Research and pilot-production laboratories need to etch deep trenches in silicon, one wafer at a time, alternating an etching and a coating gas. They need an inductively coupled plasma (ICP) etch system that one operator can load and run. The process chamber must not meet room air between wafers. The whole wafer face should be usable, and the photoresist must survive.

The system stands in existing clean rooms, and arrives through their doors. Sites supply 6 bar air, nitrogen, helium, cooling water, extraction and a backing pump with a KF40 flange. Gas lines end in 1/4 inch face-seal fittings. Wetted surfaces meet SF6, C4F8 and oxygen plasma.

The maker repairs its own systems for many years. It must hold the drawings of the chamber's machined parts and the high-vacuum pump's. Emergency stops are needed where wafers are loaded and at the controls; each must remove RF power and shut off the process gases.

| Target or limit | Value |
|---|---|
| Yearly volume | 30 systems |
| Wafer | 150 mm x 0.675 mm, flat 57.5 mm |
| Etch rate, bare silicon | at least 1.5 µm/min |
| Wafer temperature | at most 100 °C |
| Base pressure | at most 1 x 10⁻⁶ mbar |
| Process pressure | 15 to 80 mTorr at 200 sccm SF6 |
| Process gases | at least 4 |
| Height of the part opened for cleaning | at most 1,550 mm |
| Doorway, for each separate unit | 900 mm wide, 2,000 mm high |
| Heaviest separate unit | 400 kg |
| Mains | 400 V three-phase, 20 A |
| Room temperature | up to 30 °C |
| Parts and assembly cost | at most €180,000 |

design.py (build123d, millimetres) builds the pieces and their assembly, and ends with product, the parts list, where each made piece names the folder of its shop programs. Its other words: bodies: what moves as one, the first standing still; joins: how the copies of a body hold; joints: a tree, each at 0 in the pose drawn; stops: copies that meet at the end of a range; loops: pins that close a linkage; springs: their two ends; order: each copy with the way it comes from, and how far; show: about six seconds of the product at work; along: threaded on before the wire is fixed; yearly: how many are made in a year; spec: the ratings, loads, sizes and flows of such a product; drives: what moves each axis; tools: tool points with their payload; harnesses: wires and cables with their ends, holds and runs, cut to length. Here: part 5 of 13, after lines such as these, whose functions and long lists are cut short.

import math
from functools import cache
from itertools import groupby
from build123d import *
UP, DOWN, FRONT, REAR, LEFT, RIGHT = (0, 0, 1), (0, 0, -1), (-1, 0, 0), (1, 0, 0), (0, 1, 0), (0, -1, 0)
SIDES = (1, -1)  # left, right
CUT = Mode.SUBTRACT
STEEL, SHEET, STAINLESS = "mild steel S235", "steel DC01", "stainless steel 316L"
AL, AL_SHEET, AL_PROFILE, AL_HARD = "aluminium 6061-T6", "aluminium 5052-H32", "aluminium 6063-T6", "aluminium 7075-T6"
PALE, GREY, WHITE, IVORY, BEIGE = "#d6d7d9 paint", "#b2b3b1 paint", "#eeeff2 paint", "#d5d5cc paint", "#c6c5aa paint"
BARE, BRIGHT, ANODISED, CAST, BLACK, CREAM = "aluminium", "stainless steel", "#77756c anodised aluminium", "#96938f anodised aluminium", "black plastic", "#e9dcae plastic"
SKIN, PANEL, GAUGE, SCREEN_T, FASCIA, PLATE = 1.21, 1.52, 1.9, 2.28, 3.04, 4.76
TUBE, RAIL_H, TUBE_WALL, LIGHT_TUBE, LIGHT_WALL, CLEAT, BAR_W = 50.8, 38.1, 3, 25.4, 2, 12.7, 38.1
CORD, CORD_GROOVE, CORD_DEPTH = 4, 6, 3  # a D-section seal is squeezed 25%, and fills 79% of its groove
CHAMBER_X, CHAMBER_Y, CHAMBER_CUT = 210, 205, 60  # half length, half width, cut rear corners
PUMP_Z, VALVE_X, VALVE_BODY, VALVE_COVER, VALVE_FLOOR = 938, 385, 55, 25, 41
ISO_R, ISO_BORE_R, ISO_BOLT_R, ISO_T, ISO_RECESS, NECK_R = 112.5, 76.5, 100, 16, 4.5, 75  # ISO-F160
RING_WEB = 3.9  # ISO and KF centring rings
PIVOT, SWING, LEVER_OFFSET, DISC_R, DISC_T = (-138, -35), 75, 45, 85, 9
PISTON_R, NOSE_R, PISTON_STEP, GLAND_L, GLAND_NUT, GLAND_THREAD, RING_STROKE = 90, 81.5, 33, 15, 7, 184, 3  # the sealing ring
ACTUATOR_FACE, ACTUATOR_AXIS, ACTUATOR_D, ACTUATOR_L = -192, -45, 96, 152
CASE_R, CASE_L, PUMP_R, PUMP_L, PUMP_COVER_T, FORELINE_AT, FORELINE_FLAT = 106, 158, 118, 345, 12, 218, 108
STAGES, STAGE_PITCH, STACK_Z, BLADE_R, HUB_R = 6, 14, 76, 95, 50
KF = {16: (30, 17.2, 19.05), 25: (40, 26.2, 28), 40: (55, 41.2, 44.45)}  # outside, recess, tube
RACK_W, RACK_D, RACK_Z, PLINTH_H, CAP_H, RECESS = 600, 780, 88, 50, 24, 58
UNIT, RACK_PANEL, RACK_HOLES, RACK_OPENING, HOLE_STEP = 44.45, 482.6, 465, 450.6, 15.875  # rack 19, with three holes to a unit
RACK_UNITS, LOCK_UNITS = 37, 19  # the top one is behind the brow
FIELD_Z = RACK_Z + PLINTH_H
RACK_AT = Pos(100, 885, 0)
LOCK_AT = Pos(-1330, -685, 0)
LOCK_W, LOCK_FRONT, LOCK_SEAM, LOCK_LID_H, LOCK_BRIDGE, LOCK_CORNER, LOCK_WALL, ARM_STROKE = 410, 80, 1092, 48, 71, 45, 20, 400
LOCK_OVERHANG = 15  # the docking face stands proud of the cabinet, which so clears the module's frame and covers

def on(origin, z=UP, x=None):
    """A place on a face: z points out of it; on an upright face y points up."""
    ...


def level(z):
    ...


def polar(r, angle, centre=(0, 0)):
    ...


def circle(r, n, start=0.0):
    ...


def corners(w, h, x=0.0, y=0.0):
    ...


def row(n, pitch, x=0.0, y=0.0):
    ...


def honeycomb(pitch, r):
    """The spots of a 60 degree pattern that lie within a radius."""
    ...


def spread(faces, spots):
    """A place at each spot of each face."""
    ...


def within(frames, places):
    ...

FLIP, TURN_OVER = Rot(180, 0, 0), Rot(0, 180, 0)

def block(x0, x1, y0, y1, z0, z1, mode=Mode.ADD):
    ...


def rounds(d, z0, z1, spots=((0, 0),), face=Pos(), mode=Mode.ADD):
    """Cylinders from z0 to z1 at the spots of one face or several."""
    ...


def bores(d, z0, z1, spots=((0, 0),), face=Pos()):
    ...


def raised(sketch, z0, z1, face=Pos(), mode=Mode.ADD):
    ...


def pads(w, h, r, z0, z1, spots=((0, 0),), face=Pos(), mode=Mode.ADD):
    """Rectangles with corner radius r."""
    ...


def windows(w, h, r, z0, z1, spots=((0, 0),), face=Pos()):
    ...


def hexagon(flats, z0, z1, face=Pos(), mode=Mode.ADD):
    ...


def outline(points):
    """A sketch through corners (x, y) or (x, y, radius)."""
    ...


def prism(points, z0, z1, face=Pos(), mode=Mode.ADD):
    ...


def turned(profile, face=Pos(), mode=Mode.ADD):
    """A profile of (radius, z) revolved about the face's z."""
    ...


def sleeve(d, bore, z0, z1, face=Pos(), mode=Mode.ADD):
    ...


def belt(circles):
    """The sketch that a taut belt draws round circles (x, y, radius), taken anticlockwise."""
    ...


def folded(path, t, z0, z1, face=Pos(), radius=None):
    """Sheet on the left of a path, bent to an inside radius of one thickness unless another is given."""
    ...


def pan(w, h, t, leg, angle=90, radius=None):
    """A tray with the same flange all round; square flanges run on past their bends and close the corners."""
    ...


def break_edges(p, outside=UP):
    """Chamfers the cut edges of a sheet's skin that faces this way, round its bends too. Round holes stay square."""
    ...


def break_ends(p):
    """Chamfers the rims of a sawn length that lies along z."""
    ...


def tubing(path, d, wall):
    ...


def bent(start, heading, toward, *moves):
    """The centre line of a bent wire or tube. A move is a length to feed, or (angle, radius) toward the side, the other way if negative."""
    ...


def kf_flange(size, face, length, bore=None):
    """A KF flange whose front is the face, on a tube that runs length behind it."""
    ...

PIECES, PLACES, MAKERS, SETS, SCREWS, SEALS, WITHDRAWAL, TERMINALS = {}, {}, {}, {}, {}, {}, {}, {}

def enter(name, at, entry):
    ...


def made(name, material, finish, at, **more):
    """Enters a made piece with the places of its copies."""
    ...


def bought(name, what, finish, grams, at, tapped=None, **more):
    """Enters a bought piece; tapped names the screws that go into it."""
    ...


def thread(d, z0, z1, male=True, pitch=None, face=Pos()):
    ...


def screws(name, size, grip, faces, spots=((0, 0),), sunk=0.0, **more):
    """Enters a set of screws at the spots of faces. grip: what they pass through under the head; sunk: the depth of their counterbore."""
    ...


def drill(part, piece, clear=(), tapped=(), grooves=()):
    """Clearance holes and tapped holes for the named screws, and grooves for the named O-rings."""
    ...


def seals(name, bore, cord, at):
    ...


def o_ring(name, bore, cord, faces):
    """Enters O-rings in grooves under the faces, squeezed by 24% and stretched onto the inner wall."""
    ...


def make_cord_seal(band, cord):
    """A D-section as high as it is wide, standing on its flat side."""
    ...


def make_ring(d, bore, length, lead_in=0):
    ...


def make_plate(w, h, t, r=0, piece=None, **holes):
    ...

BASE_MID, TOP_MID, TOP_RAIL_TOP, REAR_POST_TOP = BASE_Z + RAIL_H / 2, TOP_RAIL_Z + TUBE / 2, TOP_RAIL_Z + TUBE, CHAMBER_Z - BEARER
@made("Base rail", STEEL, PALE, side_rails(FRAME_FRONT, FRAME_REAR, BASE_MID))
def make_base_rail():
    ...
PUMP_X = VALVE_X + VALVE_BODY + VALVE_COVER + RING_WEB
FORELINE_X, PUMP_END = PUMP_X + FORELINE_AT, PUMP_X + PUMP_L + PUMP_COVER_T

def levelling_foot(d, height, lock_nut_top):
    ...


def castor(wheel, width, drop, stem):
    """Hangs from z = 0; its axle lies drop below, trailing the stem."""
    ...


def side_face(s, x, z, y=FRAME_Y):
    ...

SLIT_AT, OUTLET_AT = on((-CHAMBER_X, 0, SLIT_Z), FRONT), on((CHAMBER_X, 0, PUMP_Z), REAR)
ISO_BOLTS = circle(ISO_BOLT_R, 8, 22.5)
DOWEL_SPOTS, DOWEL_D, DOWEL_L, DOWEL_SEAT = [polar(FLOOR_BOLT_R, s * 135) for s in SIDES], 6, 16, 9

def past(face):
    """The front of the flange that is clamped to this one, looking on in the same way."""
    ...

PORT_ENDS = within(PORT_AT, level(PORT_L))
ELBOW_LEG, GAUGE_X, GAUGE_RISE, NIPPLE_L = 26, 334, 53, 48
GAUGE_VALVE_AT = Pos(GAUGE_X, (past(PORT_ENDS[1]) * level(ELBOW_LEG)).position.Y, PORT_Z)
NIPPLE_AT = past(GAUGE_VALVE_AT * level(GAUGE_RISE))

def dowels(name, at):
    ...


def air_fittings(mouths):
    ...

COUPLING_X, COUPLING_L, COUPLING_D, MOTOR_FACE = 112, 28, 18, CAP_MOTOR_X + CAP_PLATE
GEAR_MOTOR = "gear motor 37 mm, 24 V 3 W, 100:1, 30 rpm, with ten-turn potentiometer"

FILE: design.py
@bought("Match motor shaft", GEAR_MOTOR, "steel", 10, PLACES["Match motor"])
def make_match_motor_shaft():
    with BuildPart() as p:
        rounds(6, COUPLING_X + COUPLING_L - 10 - MOTOR_FACE, 15)
    return p.part


# ---------------------------------------------------------------- spool and pendulum valve

SPOOL_AT, VALVE_AT, PUMP_AT = past(OUTLET_AT), on((VALVE_X, 0, PUMP_Z), REAR), on((PUMP_X, 0, PUMP_Z), REAR)
SPOOL_L, SPOOL_D, BRANCH_END, BOSS_D = VALVE_X - CHAMBER_X - 2 * RING_WEB, 158.75, 128, 25.4
BRANCH_AT = on((CHAMBER_X + RING_WEB + SPOOL_L / 2, 0, PUMP_Z), LEFT)
SWITCH_AT, SWITCH_SOCKET = Pos(315, 0, PUMP_Z + SPOOL_D / 2 + 11), on((0, 100, 47), LEFT)
RELIEF_AT = Pos(BRANCH_AT.position) * Rot(-45, 0, 0) * level(SPOOL_D / 2 + 11)
ARM_L, ARM_SHUT = math.hypot(*PIVOT), math.degrees(math.atan2(-PIVOT[1], -PIVOT[0]))
PIVOT_AT = VALVE_AT * Pos(*PIVOT)
ROD_Y, HALF_STROKE = PIVOT[1] + LEVER_OFFSET, LEVER_OFFSET * math.tan(math.radians(SWING / 2))
ACTUATOR_AT = VALVE_AT * Pos(ACTUATOR_FACE, ROD_Y, ACTUATOR_AXIS) * Rot(0, -90, 0)
CLEVIS_AT = VALVE_AT * Pos(PIVOT[0] + HALF_STROKE, ROD_Y, ACTUATOR_AXIS)
HOUSING_D, HOUSING_FLOOR, HUB_TOP = 60, 34, VALVE_BODY - 0.3
NOSE_Z, COLLAR_Z = HUB_TOP - DISC_T - RING_STROKE, GLAND_L + 6
RING_AIR_AT = VALVE_AT * Rot(0, 0, 22.5) * on((DISC_R + 29, 0, PISTON_STEP - 2), REAR)
ROUGHING_VALVE_AT = past(BRANCH_AT * level(BRANCH_END)) * Rot(0, 0, 180) * on((50, 0, 50), FRONT, DOWN)
BRANCH_L, BYPASS_AT = BRANCH_END - 74, ROUGHING_VALVE_AT * FLIP


def valve_outline(margin, hub):
    """Round the disc's whole swing and its pivot."""
    return belt([(*polar(ARM_L, ARM_SHUT - SWING * f, PIVOT), DISC_R + margin) for f in (1, 0.75, 0.5, 0.25, 0)] + [(*PIVOT, hub)])


def valve_seal_band(width):
    return valve_outline(11.5 + width / 2, 26.5 + width / 2) - valve_outline(11.5 - width / 2, 26.5 - width / 2)


VALVE_SCREW_SPOTS = ([polar(DISC_R + 22, a) for a in (0, 45, 90, 135)] + [polar(DISC_R + 22, -20, polar(ARM_L, ARM_SHUT - SWING / 2, PIVOT))]
                     + [polar(DISC_R + 22, a, polar(ARM_L, ARM_SHUT - SWING, PIVOT)) for a in (-55, -100, -145, 175)] + [polar(35, 160, PIVOT)])
screws("Outlet bolt", "ISO4762 M10x35", ISO_T + RING_WEB, SPOOL_AT * level(ISO_T), ISO_BOLTS)
screws("Valve bolt", "ISO4762 M10x35", ISO_T + RING_WEB, SPOOL_AT * level(SPOOL_L - ISO_T) * FLIP, ISO_BOLTS)
screws("Pump bolt", "ISO4762 M10x35", ISO_T + RING_WEB, PUMP_AT * level(ISO_T), ISO_BOLTS)
screws("Valve cover screw", "ISO4762 M6x40", VALVE_COVER - 7, VALVE_AT * level(VALVE_BODY + VALVE_COVER), VALVE_SCREW_SPOTS, sunk=7)
screws("Crank housing screw", "ISO4762 M6x40", HOUSING_FLOOR - 7, PIVOT_AT * level(-HOUSING_FLOOR) * FLIP, [(-26, 24), (14, 28), (-24, -26)], sunk=7)
screws("Crank cover screw", "ISO7380 M4x8", PANEL, PIVOT_AT * level(-HOUSING_D - PANEL) * FLIP, [(-30, 43), (12, -72)])
screws("Actuator screw", "ISO4762 M5x20", 10, ACTUATOR_AT * level(-10) * FLIP, [(-38, 0), (0, 38), (0, -38)])
screws("Disc screw", "ISO4762 M6x16", 3, PIVOT_AT * level(HUB_TOP + 3))
o_ring("Valve shaft seal", 14.5, 2.5, PIVOT_AT * level(0.6) * FLIP)


@bought("ISO ring", "ISO160 centring ring with FKM O-ring and outer ring", BARE, 75, [OUTLET_AT, VALVE_AT * level(-RING_WEB), PUMP_AT * level(-RING_WEB)])
def make_iso_ring():
    with BuildPart() as p:
        sleeve(2 * ISO_BORE_R - 0.3, 148, -2, RING_WEB + 2)
        sleeve(180, 148, 0, RING_WEB)
    return p.part


@made("Spool flange", STAINLESS, BRIGHT, [SPOOL_AT, SPOOL_AT * level(SPOOL_L) * FLIP])
def make_spool_flange():
    with BuildPart() as p:
        sleeve(2 * ISO_R, 2 * ISO_BORE_R, 0, ISO_T)  # ISO-F160
        bores(SPOOL_D + 0.2, ISO_T / 2, ISO_T)
        bores(11, 0, ISO_T, ISO_BOLTS)
    return p.part


@made("Spool tube", STAINLESS, BRIGHT, SPOOL_AT * level(ISO_T / 2))
def make_spool_tube():
    with BuildPart() as p:
        sleeve(SPOOL_D, SPOOL_D - 6, 0, SPOOL_L - ISO_T)
        bores(KF[25][2], 0, SPOOL_D, face=PLACES["Spool tube"][0].inverse() * BRANCH_AT)
        bores(BOSS_D, -20, 0, face=within(PLACES["Spool tube"][0].inverse(), [SWITCH_AT, RELIEF_AT]))
    return p.part


@made("Switch boss", STAINLESS, BRIGHT, SWITCH_AT * FLIP)
def make_switch_boss():
    return make_ring(BOSS_D, 10, 16)


@made("Relief boss", STAINLESS, BRIGHT, RELIEF_AT * FLIP)
def make_relief_boss():
    return make_ring(BOSS_D, 16, 16)


@bought("Relief valve", "vacuum-tight relief valve 20 mbar, M16 x 1.5 with O-ring", BRIGHT, 80, RELIEF_AT, threads=[thread(16, 0, -12, pitch=1.5)])
def make_relief_valve():
    """The first is the chamber's, the second the lock's: it lets the vent's nitrogen off before that can strain a lid or the source's tube"""
    with BuildPart() as p:
        turned([(5, -12), (8, -12), (8, 0), (11, 0), (11, 34, 2), (0, 34), (0, 8), (5, 8)])
        hexagon(24, 0, 8)
        bores(6, -11, 11, face=on((0, 0, 22), REAR))
    return p.part


@bought("Vacuum switch", "Pirani gauge with set point, M10 x 1 with O-ring, 24 V 1 W", BLACK, 350, SWITCH_AT, threads=[thread(10, 0, -10, pitch=1)])
def make_vacuum_switch():
    with BuildPart() as p:
        rounds(10, -10, 0)
        hexagon(19, 0, 27)
        pads(56, 130, 8, 27, 69, [(0, -15)])
        rounds(34, -50, 0, face=SWITCH_SOCKET)
    return p.part


@made("Roughing branch", STAINLESS, BRIGHT, [BRANCH_AT * level(BRANCH_END), past(BYPASS_AT) * FLIP])
def make_roughing_branch():
    with BuildPart() as p:
        kf_flange(25, Pos(), BRANCH_L)
    return p.part


ANGLE_VALVE_AIR = {25: on((33, 0, 95), REAR), 40: on((0, -42, 145), RIGHT)}


def angle_valve(size, leg, body):
    """Inlet at z = 0, outlet toward +x, air actuator beyond."""
    outlet = on((leg, 0, leg), REAR)
    pads(body, body, 6, 22, leg + body / 2 + 4)
    turned([(0, leg), (body / 2 - 1, leg), (body / 2 - 1, leg + 1.5 * body, 4), (0, leg + 1.5 * body)])
    for face in (FLIP, outlet):
        kf_flange(size, face, leg - 10)
    bores(KF[size][2] - 4, -leg, -3, face=outlet)
    bores(KF[size][2] - 3, 23, leg + body / 2 - 4)
    bores(KF[size][2] - 4, 3, 24)
    air_fittings(ANGLE_VALVE_AIR[size])


@bought("Roughing valve", "pneumatic angle valve KF25, spring shut", BARE, 600, ROUGHING_VALVE_AT)
def make_roughing_valve():
    with BuildPart() as p:
        angle_valve(25, 50, 48)
    return p.part


RING_CYLINDER = [(GLAND_THREAD / 2, 0), (GLAND_THREAD / 2, GLAND_NUT), (PISTON_R + 0.7, GLAND_NUT), (PISTON_R, GLAND_NUT + 2), (PISTON_R, PISTON_STEP), (NOSE_R + 0.5, PISTON_STEP), (NOSE_R, PISTON_STEP + 1.2),
                 (NOSE_R, VALVE_FLOOR)]


@made("Valve body", AL, CAST, VALVE_AT, threads=[thread(GLAND_THREAD, 0, GLAND_NUT, False, 1.5)])
def make_valve_body():
    air = VALVE_AT.inverse() * RING_AIR_AT
    with BuildPart() as p:
        raised(valve_outline(30, 43), 0, VALVE_BODY)
        raised(valve_outline(5, 20), VALVE_FLOOR, VALVE_BODY, mode=CUT)
        raised(valve_seal_band(CORD_GROOVE), VALVE_BODY - CORD_DEPTH, VALVE_BODY, mode=CUT)
        turned([(0, 0), *RING_CYLINDER, (0, VALVE_FLOOR)], mode=CUT)
        bores(22, 0, 3, face=air)
        bores(10, -11, 0, face=air)
        bores(3, -DISC_R - 29 + PISTON_R - 0.1, 0, face=air)
        bores(15.5, 0, VALVE_FLOOR, [PIVOT])
        bores(19, 0, 3.2, [PIVOT])
        drill(p, "Valve body", tapped=["Valve bolt", "Valve cover screw", "Crank housing screw"])
    return p.part


def piston_seal(name, r, z):
    """Enters an O-ring that seals in the valve body's bore of radius r."""
    seals(name, 2 * r - 3.5, 2, VALVE_AT * level(z))


def piston_groove(r, z):
    sleeve(2 * r + 1, 2 * r - 3.2, z - 1.35, z + 1.35, mode=CUT)


GLAND_SEAL, COLLAR_SEAL, NOSE_SEAL = (PISTON_R, 11.5), (PISTON_R, COLLAR_Z + 3), (NOSE_R, PISTON_STEP + 2.7)
piston_seal("Gland seal", *GLAND_SEAL)
piston_seal("Collar seal", *COLLAR_SEAL)
piston_seal("Nose seal", *NOSE_SEAL)
DISC_SEAL_D, DISC_SEAL_BORE, DISC_SEAL_DEPTH = 159.5, 153.5, 2
RING_STOP_R, RING_OVERRUN = NOSE_R + 3, 0.5


@made("Valve ring", AL, ANODISED, VALVE_AT)
def make_valve_ring():
    """A ring piston: its spring presses it onto the shut disc, and air under its collar draws it back.
    Without air and with the disc open, its shoulder lands on the body's step while both seals are still in their bores"""
    bore, collar, nose, shoulder = NECK_R, PISTON_R - 0.05, NOSE_R - 0.05, PISTON_STEP - RING_STROKE - RING_OVERRUN
    with BuildPart() as p:
        turned([(bore, GLAND_L), (78, GLAND_L), (78, COLLAR_Z), (collar, COLLAR_Z), (collar, COLLAR_Z + 6.5), (collar - 0.5, COLLAR_Z + 7), (RING_STOP_R, COLLAR_Z + 7), (RING_STOP_R, shoulder),
                (nose, shoulder), (nose, NOSE_Z - 0.5), (nose - 0.5, NOSE_Z), (bore, NOSE_Z)])
        piston_groove(*COLLAR_SEAL)
        piston_groove(*NOSE_SEAL)
        sleeve(DISC_SEAL_D + 0.6, DISC_SEAL_BORE - 0.6, NOSE_Z - DISC_SEAL_DEPTH, NOSE_Z, mode=CUT)
    return p.part


@bought("Disc seal", "bonded D-section seal 153.5 x 3 x 2.4, FKM 60 Shore", "black rubber", 6, VALVE_AT * level(NOSE_Z - DISC_SEAL_DEPTH), material="rubber FKM")
def make_disc_seal():
    crown = DISC_SEAL_DEPTH + 0.4
    with BuildPart() as p:
        turned([(DISC_SEAL_BORE / 2, 0), (DISC_SEAL_D / 2, 0), (DISC_SEAL_D / 2, crown, 1.3), (DISC_SEAL_BORE / 2, crown, 1.3)])
    return p.part


@bought("Ring spring", "crest-to-crest wave spring 178 x 158, 17-7PH, free length 26, 100 N/mm", BRIGHT, 150, VALVE_AT * level(GLAND_L))
def make_ring_spring():
    return make_ring(178, 158, COLLAR_Z - GLAND_L)


@made("Valve gland", AL, ANODISED, VALVE_AT, threads=[thread(GLAND_THREAD, 0, GLAND_NUT, pitch=1.5)])
def make_valve_gland():
    spigot = PISTON_R - 0.05
    with BuildPart() as p:
        turned([(ISO_BORE_R, 0), (GLAND_THREAD / 2, 0), (GLAND_THREAD / 2, GLAND_NUT), (spigot, GLAND_NUT), (spigot, GLAND_L - 0.5), (spigot - 0.5, GLAND_L), (ISO_BORE_R, GLAND_L)])  # ISO-F160
        piston_groove(*GLAND_SEAL)
        bores(3, 0, 4, circle(88, 2))  # for a pin spanner
    return p.part


@bought("Valve cover seal", "FKM D-section cord ring 4 x 4 x 960", "black rubber", 25, VALVE_AT * level(VALVE_BODY - CORD_DEPTH), material="rubber FKM")
def make_valve_cover_seal():
    return make_cord_seal(valve_seal_band(CORD), CORD)


@made("Valve cover", AL, CAST, VALVE_AT * level(VALVE_BODY))
def make_valve_cover():
    with BuildPart() as p:
        raised(valve_outline(30, 43), 0, VALVE_COVER)
        bores(2 * ISO_BORE_R, 0, VALVE_COVER)  # ISO-F160
        bores(28, 0, 10, [PIVOT])  # room for the disc's screw
        drill(p, "Valve cover", clear=["Valve cover screw"], tapped=["Pump bolt"])
    return p.part


DISC_AT = PIVOT_AT * Rot(0, 0, ARM_SHUT - SWING)
DISC_Z = VALVE_FLOOR + 0.3


@made("Valve disc", AL, ANODISED, DISC_AT * level(DISC_Z))
def make_valve_disc():
    top = HUB_TOP - DISC_Z
    with BuildPart() as p:
        rounds(2 * DISC_R, top - DISC_T, top, [(ARM_L, 0)])
        raised(belt([(0, 0, 16), (ARM_L, 0, 34)]), top - DISC_T, top)
        fillet(p.edges().filter_by(Axis.Z).filter_by_position(Axis.X, ARM_L - DISC_R, ARM_L - DISC_R / 2), 10)
        rounds(32, 0, top - DISC_T)
        windows(19, 10.05, 2.5, 0, HUB_TOP)  # takes the shaft's flats
    return p.part


@made("Disc washer", STAINLESS, BRIGHT, PIVOT_AT * level(HUB_TOP))
def make_disc_washer():
    return make_ring(25, 6.6, 3)


@made("Valve shaft", STAINLESS, BRIGHT, DISC_AT)
def make_valve_shaft():
    with BuildPart() as p:
        turned([(0, ACTUATOR_AXIS - 5), (9.5, ACTUATOR_AXIS - 5), (9.5, -HOUSING_FLOOR), (7.5, -HOUSING_FLOOR), (7.5, HUB_TOP - 1.2), (6.5, HUB_TOP - 0.2), (0, HUB_TOP - 0.2)])
        windows(20, 5, 0, DISC_Z, HUB_TOP, [(0, 7.5), (0, -7.5)])
        drill(p, "Valve shaft", tapped=["Disc screw"])
    return p.part


@made("Valve crank", STAINLESS, BRIGHT, PIVOT_AT * Rot(0, 0, 90 - SWING / 2) * level(ACTUATOR_AXIS - 6.35 / 2))
def make_valve_crank():
    reach = math.hypot(LEVER_OFFSET, HALF_STROKE)
    with BuildPart() as p:
        raised(belt([(0, 0, 16), (reach + 1, 0, 8)]), 0, 6.35)
        bores(19.05, 0, 6.35)
        raised(belt([(LEVER_OFFSET - 1, 0, 3.05), (reach + 1, 0, 3.05)]), 0, 6.35, mode=CUT)
    return p.part


@made("Crank housing", AL, "#1c1c1e anodised aluminium", PIVOT_AT)
def make_crank_housing():
    actuator, wall = PIVOT_AT.inverse() * ACTUATOR_AT, ACTUATOR_FACE - PIVOT[0]
    with BuildPart() as p:
        prism([(wall, -48), (22, -48, 4), (22, 77, 4), (wall, 77)], -HOUSING_D, 0)
        rounds(ACTUATOR_D + 10, -10, 0, face=actuator)
        prism([(wall + 10, -38, 8), (40, -38), (40, 67), (wall + 10, 67, 8)], -HOUSING_D, -HOUSING_FLOOR, mode=CUT)
        bores(18, -12, 0, face=actuator)
        bores(31.98, -HOUSING_FLOOR, 0)  # both bearings are pressed into one bore
        drill(p, "Crank housing", clear=["Crank housing screw", "Actuator screw"], tapped=["Crank cover screw"])
    return p.part


@made("Crank cover", AL_SHEET, "black paint", PIVOT_AT * Pos(-10.5, 14.5, -HOUSING_D) * FLIP)
def make_crank_cover():
    return make_plate(65, 125, PANEL, 4, "Crank cover", clear=["Crank cover screw"])


@enter("Valve bearing", within(PIVOT_AT, [level(-HOUSING_FLOOR), level(-9)]), {"bought": "BEARING 6002"})
def make_valve_bearing():
    return make_ring(32, 20.5, 9)


@enter("Valve bearing inner", PLACES["Valve bearing"], {"bought": "BEARING 6002"})
def make_valve_bearing_inner():
    return make_ring(20.4, 15, 9)


ACTUATOR = "stepper ball screw actuator, stroke 70, 500 N, 24 V 40 W, with encoder and brake"
CLEVIS_Z = ACTUATOR_FACE - PIVOT[0] - HALF_STROKE

@bought("Valve actuator", ACTUATOR, "#c4cedb paint", 2300, ACTUATOR_AT, tapped="Actuator screw")
def make_valve_actuator():
    r = ACTUATOR_D / 2
    with BuildPart() as p:
        turned([(8.05, 0), (r, 0), (r, ACTUATOR_L - 14), (r - 1, ACTUATOR_L - 13), (r, ACTUATOR_L - 12), (r, ACTUATOR_L, 5), (0, ACTUATOR_L), (0, 105), (8.05, 105)])
        prism([(-38, 0), (-38, -104, 10), (38, -104, 10), (38, 0)], ACTUATOR_L - 42, ACTUATOR_L - 16)  # connector box
        rounds(7, ACTUATOR_L, ACTUATOR_L + 2, circle(34, 4, 45))
        rounds(24, ACTUATOR_L, ACTUATOR_L + 4, [(0, 12)])  # position indicator
        drill(p, "Valve actuator", tapped=["Actuator screw"])
    return p.part


@bought("Valve actuator rod", ACTUATOR, "chrome", 180, ACTUATOR_AT)
def make_valve_actuator_rod():
    with BuildPart() as p:
        rounds(16, CLEVIS_Z - 8, 30)
        block(-3.4, 3.4, -8, 8, CLEVIS_Z - 8, CLEVIS_Z + 22, CUT)
        bores(6, -8, 8, face=on((0, 0, CLEVIS_Z), REAR))
    return p.part


dowels("Clevis pin", CLEVIS_AT * level(-DOWEL_L / 2))


# ---------------------------------------------------------------- turbopump

STACK_R, STATOR_RIM, PUMP_FLOOR, PUMP_ROOM, COLUMN_TOP, COLUMN_END, COLUMN_BORE, ROTOR_SEAT = CASE_R - 5, 5.5, 238, 256, 100, 278, 60, 98
ROTOR_WEB, PILOT_R, JOURNAL_R, COLUMN_FLANGE_R, COVER_BOSS = 6, 6.75, 7.35, 56, 14  # the journals float 0.15 clear of the touchdown bearings
STACK_END, BLADE_ROWS = STACK_Z + STAGES * STAGE_PITCH - STATOR_RIM, [STACK_Z + (STAGE_PITCH - STATOR_RIM) / 2 + k * STAGE_PITCH for k in range(STAGES)]
THRUST_Z, LEAD_WAY_R, RADIAL_L, MOTOR_L, MAGNET_L, SPACER_L = 256, 32.5, 38, 44, 38, 7
TOUCHDOWN_Z, TOUCHDOWN_L = COLUMN_TOP + 4, 9
LEAD_WAYS, LEAD_WAY_Z = circle(LEAD_WAY_R, 4, 90), COLUMN_TOP + 35
RADIAL_Z = TOUCHDOWN_Z + TOUCHDOWN_L, TOUCHDOWN_Z + TOUCHDOWN_L + RADIAL_L + MOTOR_L
MAGNET_Z = RADIAL_Z[0] + RADIAL_L + (MOTOR_L - MAGNET_L) / 2  # the motor's rotor
DRUM_R, DRUM_END, DRAG_R, DRAG_STARTS, DRAG_LEAD, DRAG_WIDTH, DRAG_DEPTH = 76, 198, 86, 6, 48, 6, 3
WATER_Z, WATER_ANGLES, WATER_R = 246, (175, 215), 70
WATER_WAY = PUMP_AT * Rot(0, 0, sum(WATER_ANGLES) / 2) * on((polar(WATER_R, (WATER_ANGLES[1] - WATER_ANGLES[0]) / 2)[0], 90, WATER_Z), LEFT)  # crosses both ports

PLACES["Drilling plug"].append(WATER_WAY)
EXHAUST_AT = on((FORELINE_X, 0, PUMP_Z - FORELINE_FLAT), DOWN)
EXHAUST_D, EXHAUST_L, FORELINE_L = 82, 40, 215
FORELINE_PIPE_AT = past(EXHAUST_AT * level(EXHAUST_L))
FORELINE_VALVE_AT = past(FORELINE_PIPE_AT * level(FORELINE_L)) * Rot(0, 0, -90)
FORELINE_OUT = FORELINE_VALVE_AT * on((65, 0, 65), REAR)
TEE_AT, TEE_L, BYPASS_TUBE, BYPASS_WALL, BYPASS_BEND = past(FORELINE_OUT), 160, 25.4, 1.6, 76.2
BYPASS_START = (past(BYPASS_AT) * level(BRANCH_L)).position
PUMP_SIDE_AT = [PUMP_AT * Rot(0, 0, a) * on((PUMP_R - 3, 0, z), REAR) for a, z in ((175, 290), *((a, WATER_Z) for a in WATER_ANGLES))]  # purge, water in and out
screws("Pump case screw", "ISO4762 M6x25", 12, PUMP_AT * level(CASE_L - 12) * FLIP, circle(PUMP_R - 6, 8, 22.5))
screws("Column screw", "ISO4762 M6x40", COLUMN_END + 7 - PUMP_ROOM, PUMP_AT * level(COLUMN_END + 12), circle(48, 4, 45), sunk=5)
screws("Pump cover screw", "ISO4762 M6x16", PUMP_COVER_T - 7, PUMP_AT * level(PUMP_L + PUMP_COVER_T), circle(PUMP_R - 9, 6), sunk=7)
screws("Rotor screw", "ISO4762 M8x25", ROTOR_WEB, PUMP_AT * level(STACK_Z) * FLIP)
screws("Brace bolt", "ISO4762 M10x20", PLATE, PUMP_AT * level(PUMP_L + PUMP_COVER_T + PLATE), row(3, 45, y=-55))
screws("Brace foot bolt", "ISO4762 M10x20", PLATE, Pos(PUMP_END + 42, 0, TOP_RAIL_TOP - 6 + PLATE) * Rot(0, 0, 90), row(3, 50))
o_ring("Pump case seal", 206, 2.5, PUMP_AT * level(CASE_L) * FLIP)
o_ring("Pump cover seal", 192, 3, PUMP_AT * level(PUMP_L))
o_ring("Exhaust seal", 42, 3, EXHAUST_AT * FLIP)


@made("Pump case", "stainless steel 304", BRIGHT, PUMP_AT)
def make_pump_case():
    with BuildPart() as p:
        turned([(ISO_BORE_R, 0), (ISO_R, 0, 0.5), (ISO_R, ISO_T, 0.5), (82, ISO_T, 2), (82, 63, 3), (CASE_R, 65, 4), (CASE_R, CASE_L - 12), (PUMP_R + 1, CASE_L - 12, 0.5), (PUMP_R + 1, CASE_L, 0.5),
                (STACK_R, CASE_L), (STACK_R, STACK_Z), (BLADE_R + 1, STACK_Z), (NECK_R, STACK_Z - 4), (NECK_R, ISO_RECESS), (ISO_BORE_R, ISO_RECESS)])  # ISO-F160
        drill(p, "Pump case", clear=["Pump bolt", "Pump case screw"])
    return p.part


@made("Inlet screen", "stainless steel 304", BRIGHT, PUMP_AT * level(ISO_RECESS - SCREEN_T))
def make_inlet_screen():
    """Keeps the pieces of a broken wafer out of the blades; it is tacked into the flange, under the centring ring's lip."""
    hole, pitch = 13, 15.5
    with BuildPart() as p:
        with BuildSketch():
            Circle(ISO_BORE_R - 0.2)
            with Locations(*honeycomb(pitch, NECK_R - hole / 2 - 1)):
                Circle(hole / 2, mode=CUT)
        extrude(amount=SCREEN_T)
    return p.part


@made("Pump base", AL, "#6d6a6e anodised aluminium", PUMP_AT)
def make_pump_base():
    here = PUMP_AT.inverse()
    with BuildPart() as p:
        turned([(DRAG_R, STACK_END), (STACK_R - 0.5, STACK_END), (STACK_R - 0.05, STACK_END + 1), (STACK_R - 0.05, CASE_L), (PUMP_R, CASE_L), (PUMP_R, PUMP_L), (92, PUMP_L), (92, PUMP_ROOM), (39, PUMP_ROOM),
                (39, PUMP_FLOOR), (80, PUMP_FLOOR), (80, DRUM_END), (DRAG_R, DRUM_END)])
        windows(EXHAUST_D + 2, 120, 0, 0, 20, face=here * EXHAUST_AT)
        bores(36, -45, 0, face=here * EXHAUST_AT)
        bores(24, 0, 5, face=within(here, PUMP_SIDE_AT))
        bores(10, -11, 0, face=within(here, PUMP_SIDE_AT))
        bores(5, -25, 0, face=here * PUMP_SIDE_AT[0])  # nitrogen enters behind the column, and sweeps bearings and motor on its way to the exhaust
        bores(5, WATER_R - PUMP_R + 3, 0, face=within(here, PUMP_SIDE_AT[1:]))
        bores(5, -118, 0, face=here * WATER_WAY)
        bores(12, 0, 20, face=here * WATER_WAY)
        drill(p, "Pump base", tapped=["Pump case screw", "Column screw", "Pump cover screw", "Exhaust screw"], grooves=["Pump case seal", "Pump cover seal"])
    return p.part


DRAG_L, RUN_OUT_D, RUN_OUT_DEPTH = DRUM_END - STACK_END, 14, 2.5
RUN_OUTS = {z: circle(DRUM_R, DRAG_STARTS, 360 * (flank - z) / DRAG_LEAD + lag) for z, flank, lag in ((0, 0, -3.5), (DRAG_L, DRAG_WIDTH, 3.5))}  # where the lands leave each end


@made("Drag stator", AL, BARE, PUMP_AT * level(STACK_END))
def make_drag_stator():
    """The Holweck stage: the rotor's drum drags the gas along these left-hand grooves."""
    bore = DRUM_R + 0.5
    with BuildPart() as groove:
        with BuildSketch(Plane.XZ) as section:
            with Locations((bore + DRAG_DEPTH, 0)):
                Rectangle(DRAG_DEPTH + 1, DRAG_WIDTH, align=(Align.MAX, Align.MIN))
        sweep(section.sketch, Helix(DRAG_LEAD, 1.25 * DRAG_LEAD, bore, lefthand=True, mode=Mode.PRIVATE), is_frenet=True)
    with BuildPart() as p:
        turned([(bore, 0), (DRAG_R + 0.045, 0), (DRAG_R + 0.045, DRAG_L - 2), (DRAG_R - 0.5, DRAG_L), (bore, DRAG_L)], Rot(0, 0, 7))
        with Locations(*[Rot(0, 0, 360 * k / DRAG_STARTS) * level(-DRAG_LEAD / DRAG_STARTS) for k in range(DRAG_STARTS)]):
            add(groove.part, mode=CUT)
        for z, spots in RUN_OUTS.items():  # their feather edges are milled back
            bores(RUN_OUT_D, z - RUN_OUT_DEPTH, z + RUN_OUT_DEPTH, spots)
    return p.part


ELBOW_MOUTH, ELBOW_THREADS = on((24, 0, 22), REAR), [thread(10, 0, -8, pitch=1)]


def make_elbow(nut, bore):
    with BuildPart() as p:
        rounds(10, -8, 0)
        hexagon(17, 0, 8)
        rounds(14, 8, 30)
        rounds(nut - 4, -24, -2, face=ELBOW_MOUTH)
        hexagon(nut, -12, 0, ELBOW_MOUTH)
        bores(bore + 0.5, -8, 26)
        bores(bore, -24, 0, face=ELBOW_MOUTH)
    return p.part


bought("Pump fitting", "elbow fitting for hose 10, M10 x 1 with O-ring", BRIGHT, 45, PUMP_SIDE_AT[1:], threads=ELBOW_THREADS)(lambda: make_elbow(17, 6))
bought("Tube elbow", "elbow compression fitting 4, M10 x 1 with O-ring", BRIGHT, 40, PUMP_SIDE_AT[:1], threads=ELBOW_THREADS)(lambda: make_elbow(12, 2.5))


PUMP_SOCKETS, FEEDTHROUGH_L = [(50, 0), (0, 30)], PUMP_COVER_T + COVER_BOSS  # motor, bearings
PUMP_SOCKET_AT = spread(PUMP_AT * level(PUMP_L + PUMP_COVER_T), PUMP_SOCKETS)


@made("Pump cover", AL, "#6d6a6e anodised aluminium", PUMP_AT * level(PUMP_L))
def make_pump_cover():
    with BuildPart() as p:
        turned([(0, -COVER_BOSS), (91, -COVER_BOSS), (91, 0), (PUMP_R, 0), (PUMP_R, PUMP_COVER_T - 2), (PUMP_R - 2, PUMP_COVER_T), (0, PUMP_COVER_T)])  # the boss keeps the brace's holes blind
        bores(25, -COVER_BOSS, PUMP_COVER_T, PUMP_SOCKETS)
        drill(p, "Pump cover", clear=["Pump cover screw"], tapped=["Brace bolt"])
    return p.part


@bought("Bearing feedthrough", "hermetic socket M23 26-pole, M25 x 1.5", "chrome", 100, PUMP_SOCKET_AT[1], threads=[thread(25, 0, -12, pitch=1.5)])
@bought("Hermetic socket", "hermetic socket M23 9-pole, M25 x 1.5", "chrome", 100, PUMP_SOCKET_AT[0], threads=[thread(25, 0, -12, pitch=1.5)])
def make_hermetic_socket():
    with BuildPart() as p:
        rounds(22, -FEEDTHROUGH_L, -12)
        rounds(25, -12, 0)
        hexagon(32, 0, 5)
        sleeve(23, 19, 5, 20)
        rounds(16, 5, 19)
    return p.part


@made("Pump brace", STEEL, GREY, on((PUMP_END, 0, TOP_RAIL_TOP - 6), RIGHT))
def make_pump_brace():
    """Carries the pump's end, and the torque of a rotor crash."""
    with BuildPart() as p:
        folded([(0, PUMP_Z - 35 - TOP_RAIL_TOP + 6), (0, 0), (62, 0)], PLATE, -75, 75)
        drill(p, "Pump brace", clear=["Brace bolt", "Brace foot bolt"])
    return p.part


BLADE_T, BLADE_EDGE = 1.2, 1  # thickness, and the height of the land on each edge
BLADE_H, BLADE_SETTINGS = 7, [(40, 32), (35, 30), (30, 28), (27, 26), (24, 24), (20, 24)]  # angle and number: open at the inlet for speed, overlapping behind for compression


def blade_row(z, height, angle, n, root=HUB_R - 3, tip=BLADE_R + 1, arc=360):
    """What slanted slots leave of a disc of that height; both edges of each blade are cut back to a land."""
    run, flat = 1 / math.tan(math.radians(angle)), BLADE_T / math.sin(math.radians(angle))
    heel, nose = (height * run - flat) / 2, (height * run + flat) / 2 - BLADE_EDGE * run
    edge = [(nose, height / 2 - BLADE_EDGE), (nose, height / 2), (heel, height / 2)]
    section = Plane.YZ.offset(root) * outline(edge + [(-u, -v) for u, v in edge])
    blade = extrude(section, tip - root, dir=REAR, mode=Mode.PRIVATE)
    with Locations(*[level(z) * Rot(0, 0, arc * (k + 0.5) / n) for k in range(n)]):
        add(blade)


ROTOR_PROFILE = [(4.5, STACK_Z), (HUB_R - 1, STACK_Z), (HUB_R - 1, STACK_END + 3.5), (DRUM_R, STACK_END + 3.5), (DRUM_R, DRUM_END), (72, DRUM_END), (72, STACK_END + 9.5), (42, STACK_END + 9.5), (42, ROTOR_SEAT),
                 (PILOT_R, ROTOR_SEAT), (PILOT_R, STACK_Z + ROTOR_WEB), (4.5, STACK_Z + ROTOR_WEB)]


@made("Pump rotor", AL_HARD, BARE, PUMP_AT)
def make_pump_rotor():
    """Six bladed stages on a bell, and a drag drum behind them. It is shrunk onto the shaft, and so stays centred at speed."""
    with BuildPart() as p:
        turned(ROTOR_PROFILE)
        for z, setting in zip(BLADE_ROWS, BLADE_SETTINGS):
            sleeve(2 * HUB_R, 2 * HUB_R - 4, -BLADE_H / 2, BLADE_H / 2, level(z))
            blade_row(z, BLADE_H, *setting)
        sleeve(2 * STACK_R, 2 * BLADE_R, STACK_Z, STACK_END, mode=CUT)
    return p.part


STATOR_BORE_R, STATOR_ROOT, STATOR_TIP, STATOR_SETTING = HUB_R + 1, HUB_R + 6, BLADE_R - 1, (-21, 14)


@made("Stator half", AL, BARE, [PUMP_AT * level(STACK_Z + k * STAGE_PITCH - STATOR_RIM / 2) * Rot(0, 0, a) for k in range(1, STAGES) for a in (0, 180)])
def make_stator_half():
    """Its blades, milled between two rims, cover the way back from one row of the rotor to the next."""
    with BuildPart() as p:
        sleeve(2 * STACK_R - 0.4, 2 * STATOR_TIP, -STATOR_RIM / 2, STATOR_RIM / 2)
        blade_row(0, STATOR_RIM, *STATOR_SETTING, STATOR_ROOT - 1, STATOR_TIP + 1, 180)
        sleeve(2 * STATOR_ROOT, 2 * STATOR_BORE_R, -STATOR_RIM / 2, STATOR_RIM / 2)
        block(-STACK_R, STACK_R, -STACK_R, 0.1, -5, 5, CUT)
    return p.part


@made("Stator spacer", AL, BARE, [PUMP_AT * level(STACK_Z + k * STAGE_PITCH) for k in range(STAGES)])
def make_stator_spacer():
    return make_ring(2 * STACK_R - 0.1, 2 * BLADE_R + 3, STAGE_PITCH - STATOR_RIM)


UNDERCUT_D, UNDERCUT_Z = COLUMN_BORE + 0.6, RADIAL_Z[0] + 9  # at the foot of the stators' bore


@made("Pump column", AL, BARE, PUMP_AT)
def make_pump_column():
    """It is filled from behind: the touchdown bearing stands against the lip of its mouth, and the first radial bearing shuts it in."""
    r = COLUMN_BORE / 2 + 0.025  # the stators slide in and are potted in epoxy, which keeps the etch gas from them
    with BuildPart() as p:
        turned([(13.5, COLUMN_TOP), (38, COLUMN_TOP), (38.98, COLUMN_TOP + 2), (38.98, PUMP_ROOM), (COLUMN_FLANGE_R - 0.01, PUMP_ROOM), (COLUMN_FLANGE_R - 0.01, COLUMN_END), (r + 0.5, COLUMN_END),
                (r, COLUMN_END - 1.5), (r, UNDERCUT_Z), (UNDERCUT_D / 2, UNDERCUT_Z), (UNDERCUT_D / 2, RADIAL_Z[0]), (16.49, RADIAL_Z[0]), (15.99, RADIAL_Z[0] - 0.5), (15.99, TOUCHDOWN_Z), (13.5, TOUCHDOWN_Z)])
        for way in LEAD_WAYS:
            turned([(0, LEAD_WAY_Z - 1.8), (3, LEAD_WAY_Z), (3, COLUMN_END), (0, COLUMN_END)], Pos(*way) * Rot(0, 0, 45), CUT)
        drill(p, "Pump column", clear=["Column screw"])
    return p.part


@made("Column cap", AL, BARE, PUMP_AT * level(COLUMN_END))
def make_column_cap():
    with BuildPart() as p:
        turned([(15.99, 0), (COLUMN_FLANGE_R, 0), (COLUMN_FLANGE_R, -4), (60, -4), (60, 12), (13, 12), (13, 9), (15.99, 9)])  # its rim centres the bearing on the column
        bores(8, 0, 12, LEAD_WAYS)
        drill(p, "Column cap", clear=["Column screw"])
    return p.part


@made("Pump shaft", "stainless steel 17-4PH", BRIGHT, PUMP_AT)
def make_pump_shaft():
    """The motor's rotor slips over the rear journal, and is pressed onto its own seat up to the collar."""
    nose, pilot, shoulder, journal, seat, collar = STACK_Z + ROTOR_WEB, PILOT_R + 0.025, RADIAL_Z[0] + 0.2, 11.95, 12.01, 13.5
    with BuildPart() as p:
        turned([(0, nose), (pilot, nose), (pilot, ROTOR_SEAT + 1), (JOURNAL_R, ROTOR_SEAT + 1), (JOURNAL_R, shoulder), (journal, shoulder), (journal, MAGNET_Z - 2.5), (collar, MAGNET_Z - 2.5), (collar, MAGNET_Z),
                (seat, MAGNET_Z), (seat, MAGNET_Z + MAGNET_L), (journal, MAGNET_Z + MAGNET_L), (journal, THRUST_Z), (10.01, THRUST_Z),
                (10.01, COLUMN_END - 0.2), (JOURNAL_R, COLUMN_END - 0.2), (JOURNAL_R, COLUMN_END + 11), (0, COLUMN_END + 11)])
        drill(p, "Pump shaft", tapped=["Rotor screw"])
    return p.part


@made("Thrust disc", "stainless steel 430", BRIGHT, PUMP_AT * level(THRUST_Z))
def make_thrust_disc():
    return make_ring(52, 20, 6, 0.3)


@bought("Touchdown bearing", "touchdown bearing 15 x 32 x 9, full complement of ceramic balls, dry-lubricated", "steel", 26, within(PUMP_AT, [level(TOUCHDOWN_Z), level(COLUMN_END)]))
def make_touchdown_bearing():
    return make_ring(32, 15, TOUCHDOWN_L)


@bought("Radial magnet bearing", f"active radial magnetic bearing 60 x 24.6 x {RADIAL_L} with position sensors", "copper", 470, within(PUMP_AT, [level(z) for z in RADIAL_Z]))
def make_radial_magnet_bearing():
    return make_ring(COLUMN_BORE, 24.6, RADIAL_L)


@bought("Axial magnet bearing", "active axial magnetic bearing 60 x 28 x 15.5, a pair with position sensor", "blackened steel", 220, within(PUMP_AT, [level(THRUST_Z - 16), level(THRUST_Z + 6.5)]))
def make_axial_magnet_bearing():
    return make_ring(COLUMN_BORE, 28, 15.5)


@made("Bearing spacer", AL, BARE, within(PUMP_AT, [level(RADIAL_Z[1] + RADIAL_L), level(THRUST_Z - 0.5)]))
def make_bearing_spacer():
    return make_ring(COLUMN_BORE - 0.1, 54, SPACER_L)


PUMP_MOTOR = f"frameless brushless motor 60 x {MOTOR_L}, 72 V 750 W, 36000 rpm, Hall sensors"


@bought("Pump motor stator", PUMP_MOTOR, "copper", 600, PUMP_AT * level(RADIAL_Z[0] + RADIAL_L))
def make_pump_motor_stator():
    return make_ring(COLUMN_BORE, 34, MOTOR_L)


@bought("Pump motor rotor", PUMP_MOTOR, "blackened steel", 140, PUMP_AT * level(MAGNET_Z))
def make_pump_motor_rotor():
    return make_ring(33, 24, MAGNET_L)


screws("Exhaust screw", "ISO4762 M5x20", 8, EXHAUST_AT * level(8), circle(35, 4, 45))


@made("Pump exhaust", STAINLESS, BRIGHT, EXHAUST_AT)
def make_pump_exhaust():
    with BuildPart() as p:
        sleeve(EXHAUST_D, 38, 0, 8)
        kf_flange(40, level(EXHAUST_L), EXHAUST_L, 38)
        drill(p, "Pump exhaust", clear=["Exhaust screw"], grooves=["Exhaust seal"])
    return p.part


@made("Foreline flange", STAINLESS, BRIGHT, within(FORELINE_PIPE_AT, [FLIP, level(FORELINE_L)]) + within(TEE_AT, [FLIP, level(TEE_L)]))
def make_foreline_flange():
    with BuildPart() as p:
        kf_flange(40, Pos(), 20)
    return p.part


@made("Foreline pipe", STAINLESS, BRIGHT, FORELINE_PIPE_AT * level(20))
def make_foreline_pipe():
    return make_ring(KF[40][2], KF[40][2] - 4, FORELINE_L - 40)


@bought("Foreline valve", "pneumatic angle valve KF40, spring shut", "#dfe4f0 paint", 1200, FORELINE_VALVE_AT)
def make_foreline_valve():
    with BuildPart() as p:
        angle_valve(40, 65, 66)
    return p.part


DUMP_AT = Pos(FORELINE_X, 122, TEE_AT.position.Z + KF[40][2] / 2 + 9)
PLACES["Switch boss"].append(DUMP_AT * FLIP)
PLACES["Tube elbow"] += [DUMP_AT * Rot(0, 0, 180), RING_AIR_AT * Rot(0, 0, -90)]


@made("Foreline tee", STAINLESS, BRIGHT, TEE_AT * level(20))
def make_foreline_tee():
    """Joins pump, bypass and helium dump to the backing pump's flange"""
    here = PLACES["Foreline tee"][0].inverse()
    with BuildPart() as p:
        sleeve(KF[40][2], KF[40][2] - 4, 0, TEE_L - 40)
        bores(BYPASS_TUBE + 0.1, 0, 30, face=here * Pos(FORELINE_X, BYPASS_START.Y, TEE_AT.position.Z))
        bores(BOSS_D, -30, 0, face=here * DUMP_AT)
    return p.part


BYPASS_PATH = (0, 0, 0), REAR, DOWN, FORELINE_X - BYPASS_START.X - BYPASS_BEND, (90, BYPASS_BEND), BYPASS_START.Z - TEE_AT.position.Z - BYPASS_BEND - 16


@made("Roughing pipe", STAINLESS, BRIGHT, Pos(BYPASS_START))
def make_roughing_pipe():
    with BuildPart() as p:
        tubing(bent(*BYPASS_PATH), BYPASS_TUBE, BYPASS_WALL)
    return p.part


# ---------------------------------------------------------------- KF rings and clamps

KF_JOINTS = {16: [GAUGE_VALVE_AT * level(GAUGE_RISE) * Rot(0, 0, -60), NIPPLE_AT * level(NIPPLE_L) * Rot(0, 0, -75)],
             25: PORT_ENDS + [BRANCH_AT * level(BRANCH_END), BYPASS_AT],
             40: [EXHAUST_AT * level(EXHAUST_L), FORELINE_PIPE_AT * level(FORELINE_L), FORELINE_OUT * Rot(0, 0, 90)]}


def make_kf_ring(size):
    outside, recess, _ = KF[size]
    with BuildPart() as p:
        sleeve(recess - 0.2, recess - 2, -2, RING_WEB + 2)
        sleeve(outside - 2, recess - 2, 0, RING_WEB)
    return p.part


def make_kf_clamp_half(size):
    r, tube, slope = KF[size][0] / 2, KF[size][2] / 2 + 1.5, math.tan(math.radians(15))
    flank = [(tube, 4.95 + (r - tube) * slope), (r + 2, 4.95 - 2 * slope)]
    with BuildPart() as p:
        turned([(r + 7, -8), (r + 7, 8), (tube, 8), *flank, *[(x, -z) for x, z in flank[::-1]], (tube, -8)])
        pads(18, 14, 2, -6, 6, [(0, r + 10)])  # jaw
        rounds(11, -6, 6, [(0, -r - 9)])  # hinge
        bores(5, 0, 9, face=on((0, r + 12, 0), REAR))
        block(-2 * r, 0, -3 * r, 3 * r, -8, 8, CUT)
        block(0, 1, -r - 7, 3 * r, -8, 8, CUT)  # the gap that the wing nut draws up
    return p.part


def make_kf_wing_nut(size):
    bolt = on((0, KF[size][0] / 2 + 12, 0), REAR)
    with BuildPart() as p:
        turned([(0, -9), (2.5, -9), (2.5, 9), (5, 9), (6, 22), (0, 22)], bolt)
        pads(7, 28, 2, 14, 27, face=bolt)
    return p.part


for kf, joints in KF_JOINTS.items():
    clamp, middles = f"KF{kf} hinged clamp clip with wing nut", within(joints, level(RING_WEB / 2))
    bought(f"KF{kf} ring", f"KF{kf} centring ring with FKM O-ring", BRIGHT, kf // 2, joints)(lambda size=kf: make_kf_ring(size))
    bought(f"KF{kf} clamp half", clamp, BARE, kf + 10, within(middles, [Pos(), Rot(0, 180, 0)]))(lambda size=kf: make_kf_clamp_half(size))
    bought(f"KF{kf} wing nut", clamp, "#b3243c plastic", 8, middles)(lambda size=kf: make_kf_wing_nut(size))

# ---------------------------------------------------------------- cabinets of the electronics rack and the load lock

CABINETS = {"Rack": (RACK_AT, RACK_UNITS), "Lock": (LOCK_AT, LOCK_UNITS)}
WHEELBASE, TRACK, SILL_H = RACK_D - 90, RACK_W - 110, 44.45
RACK_FEET, SILL_Z = corners(WHEELBASE, TRACK, RACK_D / 2), FIELD_Z - PLATE - SILL_H
LOUVRE_L, LOUVRE_W, LOUVRE_H, BEZEL, REVEAL, REVEAL_STEP = 100, 14, 6, 22, 16, 12
LOUVRES = [q for k in range(6) for q in row(4, 130, y=RACK_UNITS * UNIT / 2 - 114 - 32 * k)]
RACK_FRONT, RACK_REAR, LOCK_FACE, LOCK_REAR = (at * face for at in (RACK_AT, LOCK_AT) for face in (on((RECESS, 0, FIELD_Z), FRONT), on((RACK_D - RECESS, 0, FIELD_Z), REAR)))


def corner_posts(at, units):
    return [at * on((x, s * RACK_W / 2, FIELD_Z + units * UNIT / 2), (0, 0, s * e), (0, -s, 0)) for x, e in ((0, 1), (RACK_D, -1)) for s in SIDES]


def rack_sides(at, units):
    return [at * side_face(s, RACK_D / 2, FIELD_Z + units * UNIT / 2, RACK_W / 2) for s in SIDES]


POST_W, POST_LIP = (RACK_W - RACK_PANEL) / 2 - 1.5, (RACK_W - RACK_OPENING) / 2
REVEALS = [(BEZEL + k * REVEAL_STEP, REVEAL + k * REVEAL_STEP) for k in range(3)] + [(POST_W, RECESS)]  # the frame steps back to the panels: the inside corner of each step
STAIR = [corner for (x, y), (onward, _) in zip(REVEALS, REVEALS[1:]) for corner in ((x, y), (onward, y))]
POST_SECTION = [(0, 0, 4), (BEZEL, 0, 2), *[(x, y, 1.5) for x, y in STAIR], (POST_W, RECESS, 0.5), (POST_LIP, RECESS, 0.5), (POST_LIP, RECESS + 5, 0.5), (0, RECESS + 5, 2)]
POST_HOLLOW = [(3, 3, 2), (BEZEL - 3, 3, 2), *[(x - 3, y + 3, 2) for x, y in STAIR], (POST_W - 3, RECESS - 3, 2), (3, RECESS - 3, 2)]  # the back wall is thick enough to tap


def make_corner_post(name, units, *screwed):
    """An extrusion that is bezel, post and panel rail in one."""
    half = units * UNIT / 2
    with BuildPart() as p:
        prism(POST_SECTION, -half, half)
        prism(POST_HOLLOW, -half, half, mode=CUT)
        break_ends(p)
        bores(6, -5, 0, [(0, z) for middle, _ in row(units, UNIT) for z, _ in row(3, HOLE_STEP, middle)], on(((RACK_W - RACK_HOLES) / 2, RECESS, 0), RIGHT))  # rack 19
        drill(p, name, tapped=["Rack side screw", *screwed])
    return p.part


@made("Rack post", AL_PROFILE, "#c2c4c4 paint", corner_posts(*CABINETS["Rack"]))
def make_rack_post():
    return make_corner_post("Rack post", RACK_UNITS, "Shelf screw")


@made("Lock post", AL_PROFILE, "#c2c4c4 paint", corner_posts(*CABINETS["Lock"]))
def make_lock_post():
    return make_corner_post("Lock post", LOCK_UNITS)


JACK_AT = spread(RACK_AT * on((0, 0, RACK_Z + 20), FRONT), row(2, 215))
RACK_FAN_W, RACK_FAN_SPOTS = 124, [(198, y) for y, _ in row(3, 140)]
LOCK_TOP = FIELD_Z + LOCK_UNITS * UNIT + CAP_H
LOCK_L, LOCK_SOCKET = RACK_D - LOCK_FRONT + LOCK_OVERHANG, (72, 100)
LOCK_BODY_AT = LOCK_AT * Pos(LOCK_FRONT, 0, LOCK_TOP)
screws("Rack side screw", "ISO7380 M4x8", PANEL, [place for at, units in CABINETS.values() for place in spread(within(rack_sides(at, units), level(PANEL)), corners(RACK_D - 90, units * UNIT - 120))])
screws("Lock body bolt", "ISO4762 M8x25", FASCIA, LOCK_BODY_AT * level(-FASCIA) * FLIP, corners(LOCK_L - 200, LOCK_W - LOCK_WALL, LOCK_L / 2))


@made("Rack plinth", AL_SHEET, "#c2c4c4 paint", [at * Pos(RACK_D / 2, 0, FIELD_Z - PLATE) for at, _ in CABINETS.values()])
def make_rack_plinth():
    with BuildPart() as p:
        pan(RACK_D, RACK_W, PLATE, PLINTH_H, radius=7.5)
        break_edges(p)
        windows(RACK_FAN_W, RACK_FAN_W, 0, 0, PLATE, RACK_FAN_SPOTS)  # for the rack's fans and the lock's hose
        drill(p, "Rack plinth", tapped=["Transformer bolt"])
    return p.part


CAPS_AT = [at * Pos(RACK_D / 2, 0, FIELD_Z + units * UNIT + CAP_H - FASCIA) for at, units in CABINETS.values()]


@made("Rack cap", AL_SHEET, "#c2c4c4 paint", CAPS_AT[0])
def make_rack_cap():
    with BuildPart() as p:
        pan(RACK_D, RACK_W, FASCIA, CAP_H)
        break_edges(p)
    return p.part


@made("Lock cap", AL_SHEET, "#c2c4c4 paint", CAPS_AT[1])
def make_lock_cap():
    with BuildPart() as p:
        pan(RACK_D, RACK_W, FASCIA, CAP_H)
        break_edges(p)
        windows(470, LOCK_W - 70, 20, 0, FASCIA, [(LOCK_FRONT + 275 - RACK_D / 2, 0)])  # under the lock's floor
        drill(p, "Lock cap", clear=["Lock body bolt"])
    return p.part


@made("Cap brow", AL_SHEET, "#c2c4c4 paint", within(CAPS_AT, [Rot(0, 0, a) * Pos(FASCIA - RACK_D / 2, 0, FASCIA) for a in (0, 180)]))
def make_cap_brow():
    """Steps down from the cap's rim to the top panel, as the posts step in."""
    rise = (UNIT - 1) / (len(REVEALS) - 1)
    depths = [0, *[y - FASCIA for _, y in REVEALS[:-1]], RECESS - FASCIA - PANEL]
    path = [(0, -8), *[(x, -CAP_H - k * rise) for k in range(len(REVEALS)) for x in depths[k:k + 2]]]
    wide = RACK_W / 2 - BEZEL - 0.5
    with BuildPart() as p:
        folded(path, PANEL, -wide, wide, on((0, 0, 0), RIGHT))
        for x, y in STAIR[1::2]:
            for s in SIDES:
                block(y - FASCIA - 2, RECESS, s * (RACK_W / 2 - x - 0.5), s * RACK_W / 2, -CAP_H - UNIT, 0, CUT)
    return p.part


@made("Rack sill", AL, "#c2c4c4 paint", spread([at * level(SILL_Z) for at, _ in CABINETS.values()], row(2, WHEELBASE, RACK_D / 2)))
def make_rack_sill():
    """Spans the plinth from foot to foot"""
    with BuildPart() as p:
        pads(BAR_W, TRACK + 50, 0, 0, SILL_H)
        bores(12, 0, SILL_H, circle(TRACK / 2, 2, 90))
    return p.part


@bought("Rack castor", "swivel castor with wheel 70 x 28 and brake, stem M12, 100 kg", "zinc steel", 225, within(spread(RACK_AT * level(SILL_Z), RACK_FEET), Rot(0, 0, 180)), threads=[thread(12, 0, 25)])
def make_rack_castor():
    with BuildPart() as p:
        castor(70, 28, SILL_Z - 35, 25)
        prism([(10, -2), (50, -8), (72, -22), (70, -24), (49, -10.5), (10, -4.5)], -15, 15, on((0, 0, 0), RIGHT))  # pedal
    return p.part


@bought("Lock foot", "levelling foot M12 x 100 with lock nut, base 50", "white plastic", 140, spread(LOCK_AT, RACK_FEET), threads=[thread(12, SILL_Z, SILL_Z + 30)])
def make_lock_foot():
    with BuildPart() as p:
        levelling_foot(50, SILL_Z + 30, SILL_Z)
    return p.part


@made("Jack lug", AL, "#c2c4c4 paint", JACK_AT)
def make_jack_lug():
    with BuildPart() as p:
        pads(25.4, 25.4, 0, 0, 44)
        bores(12, -13, 13, face=on((0, 0, 30), LEFT))
    return p.part
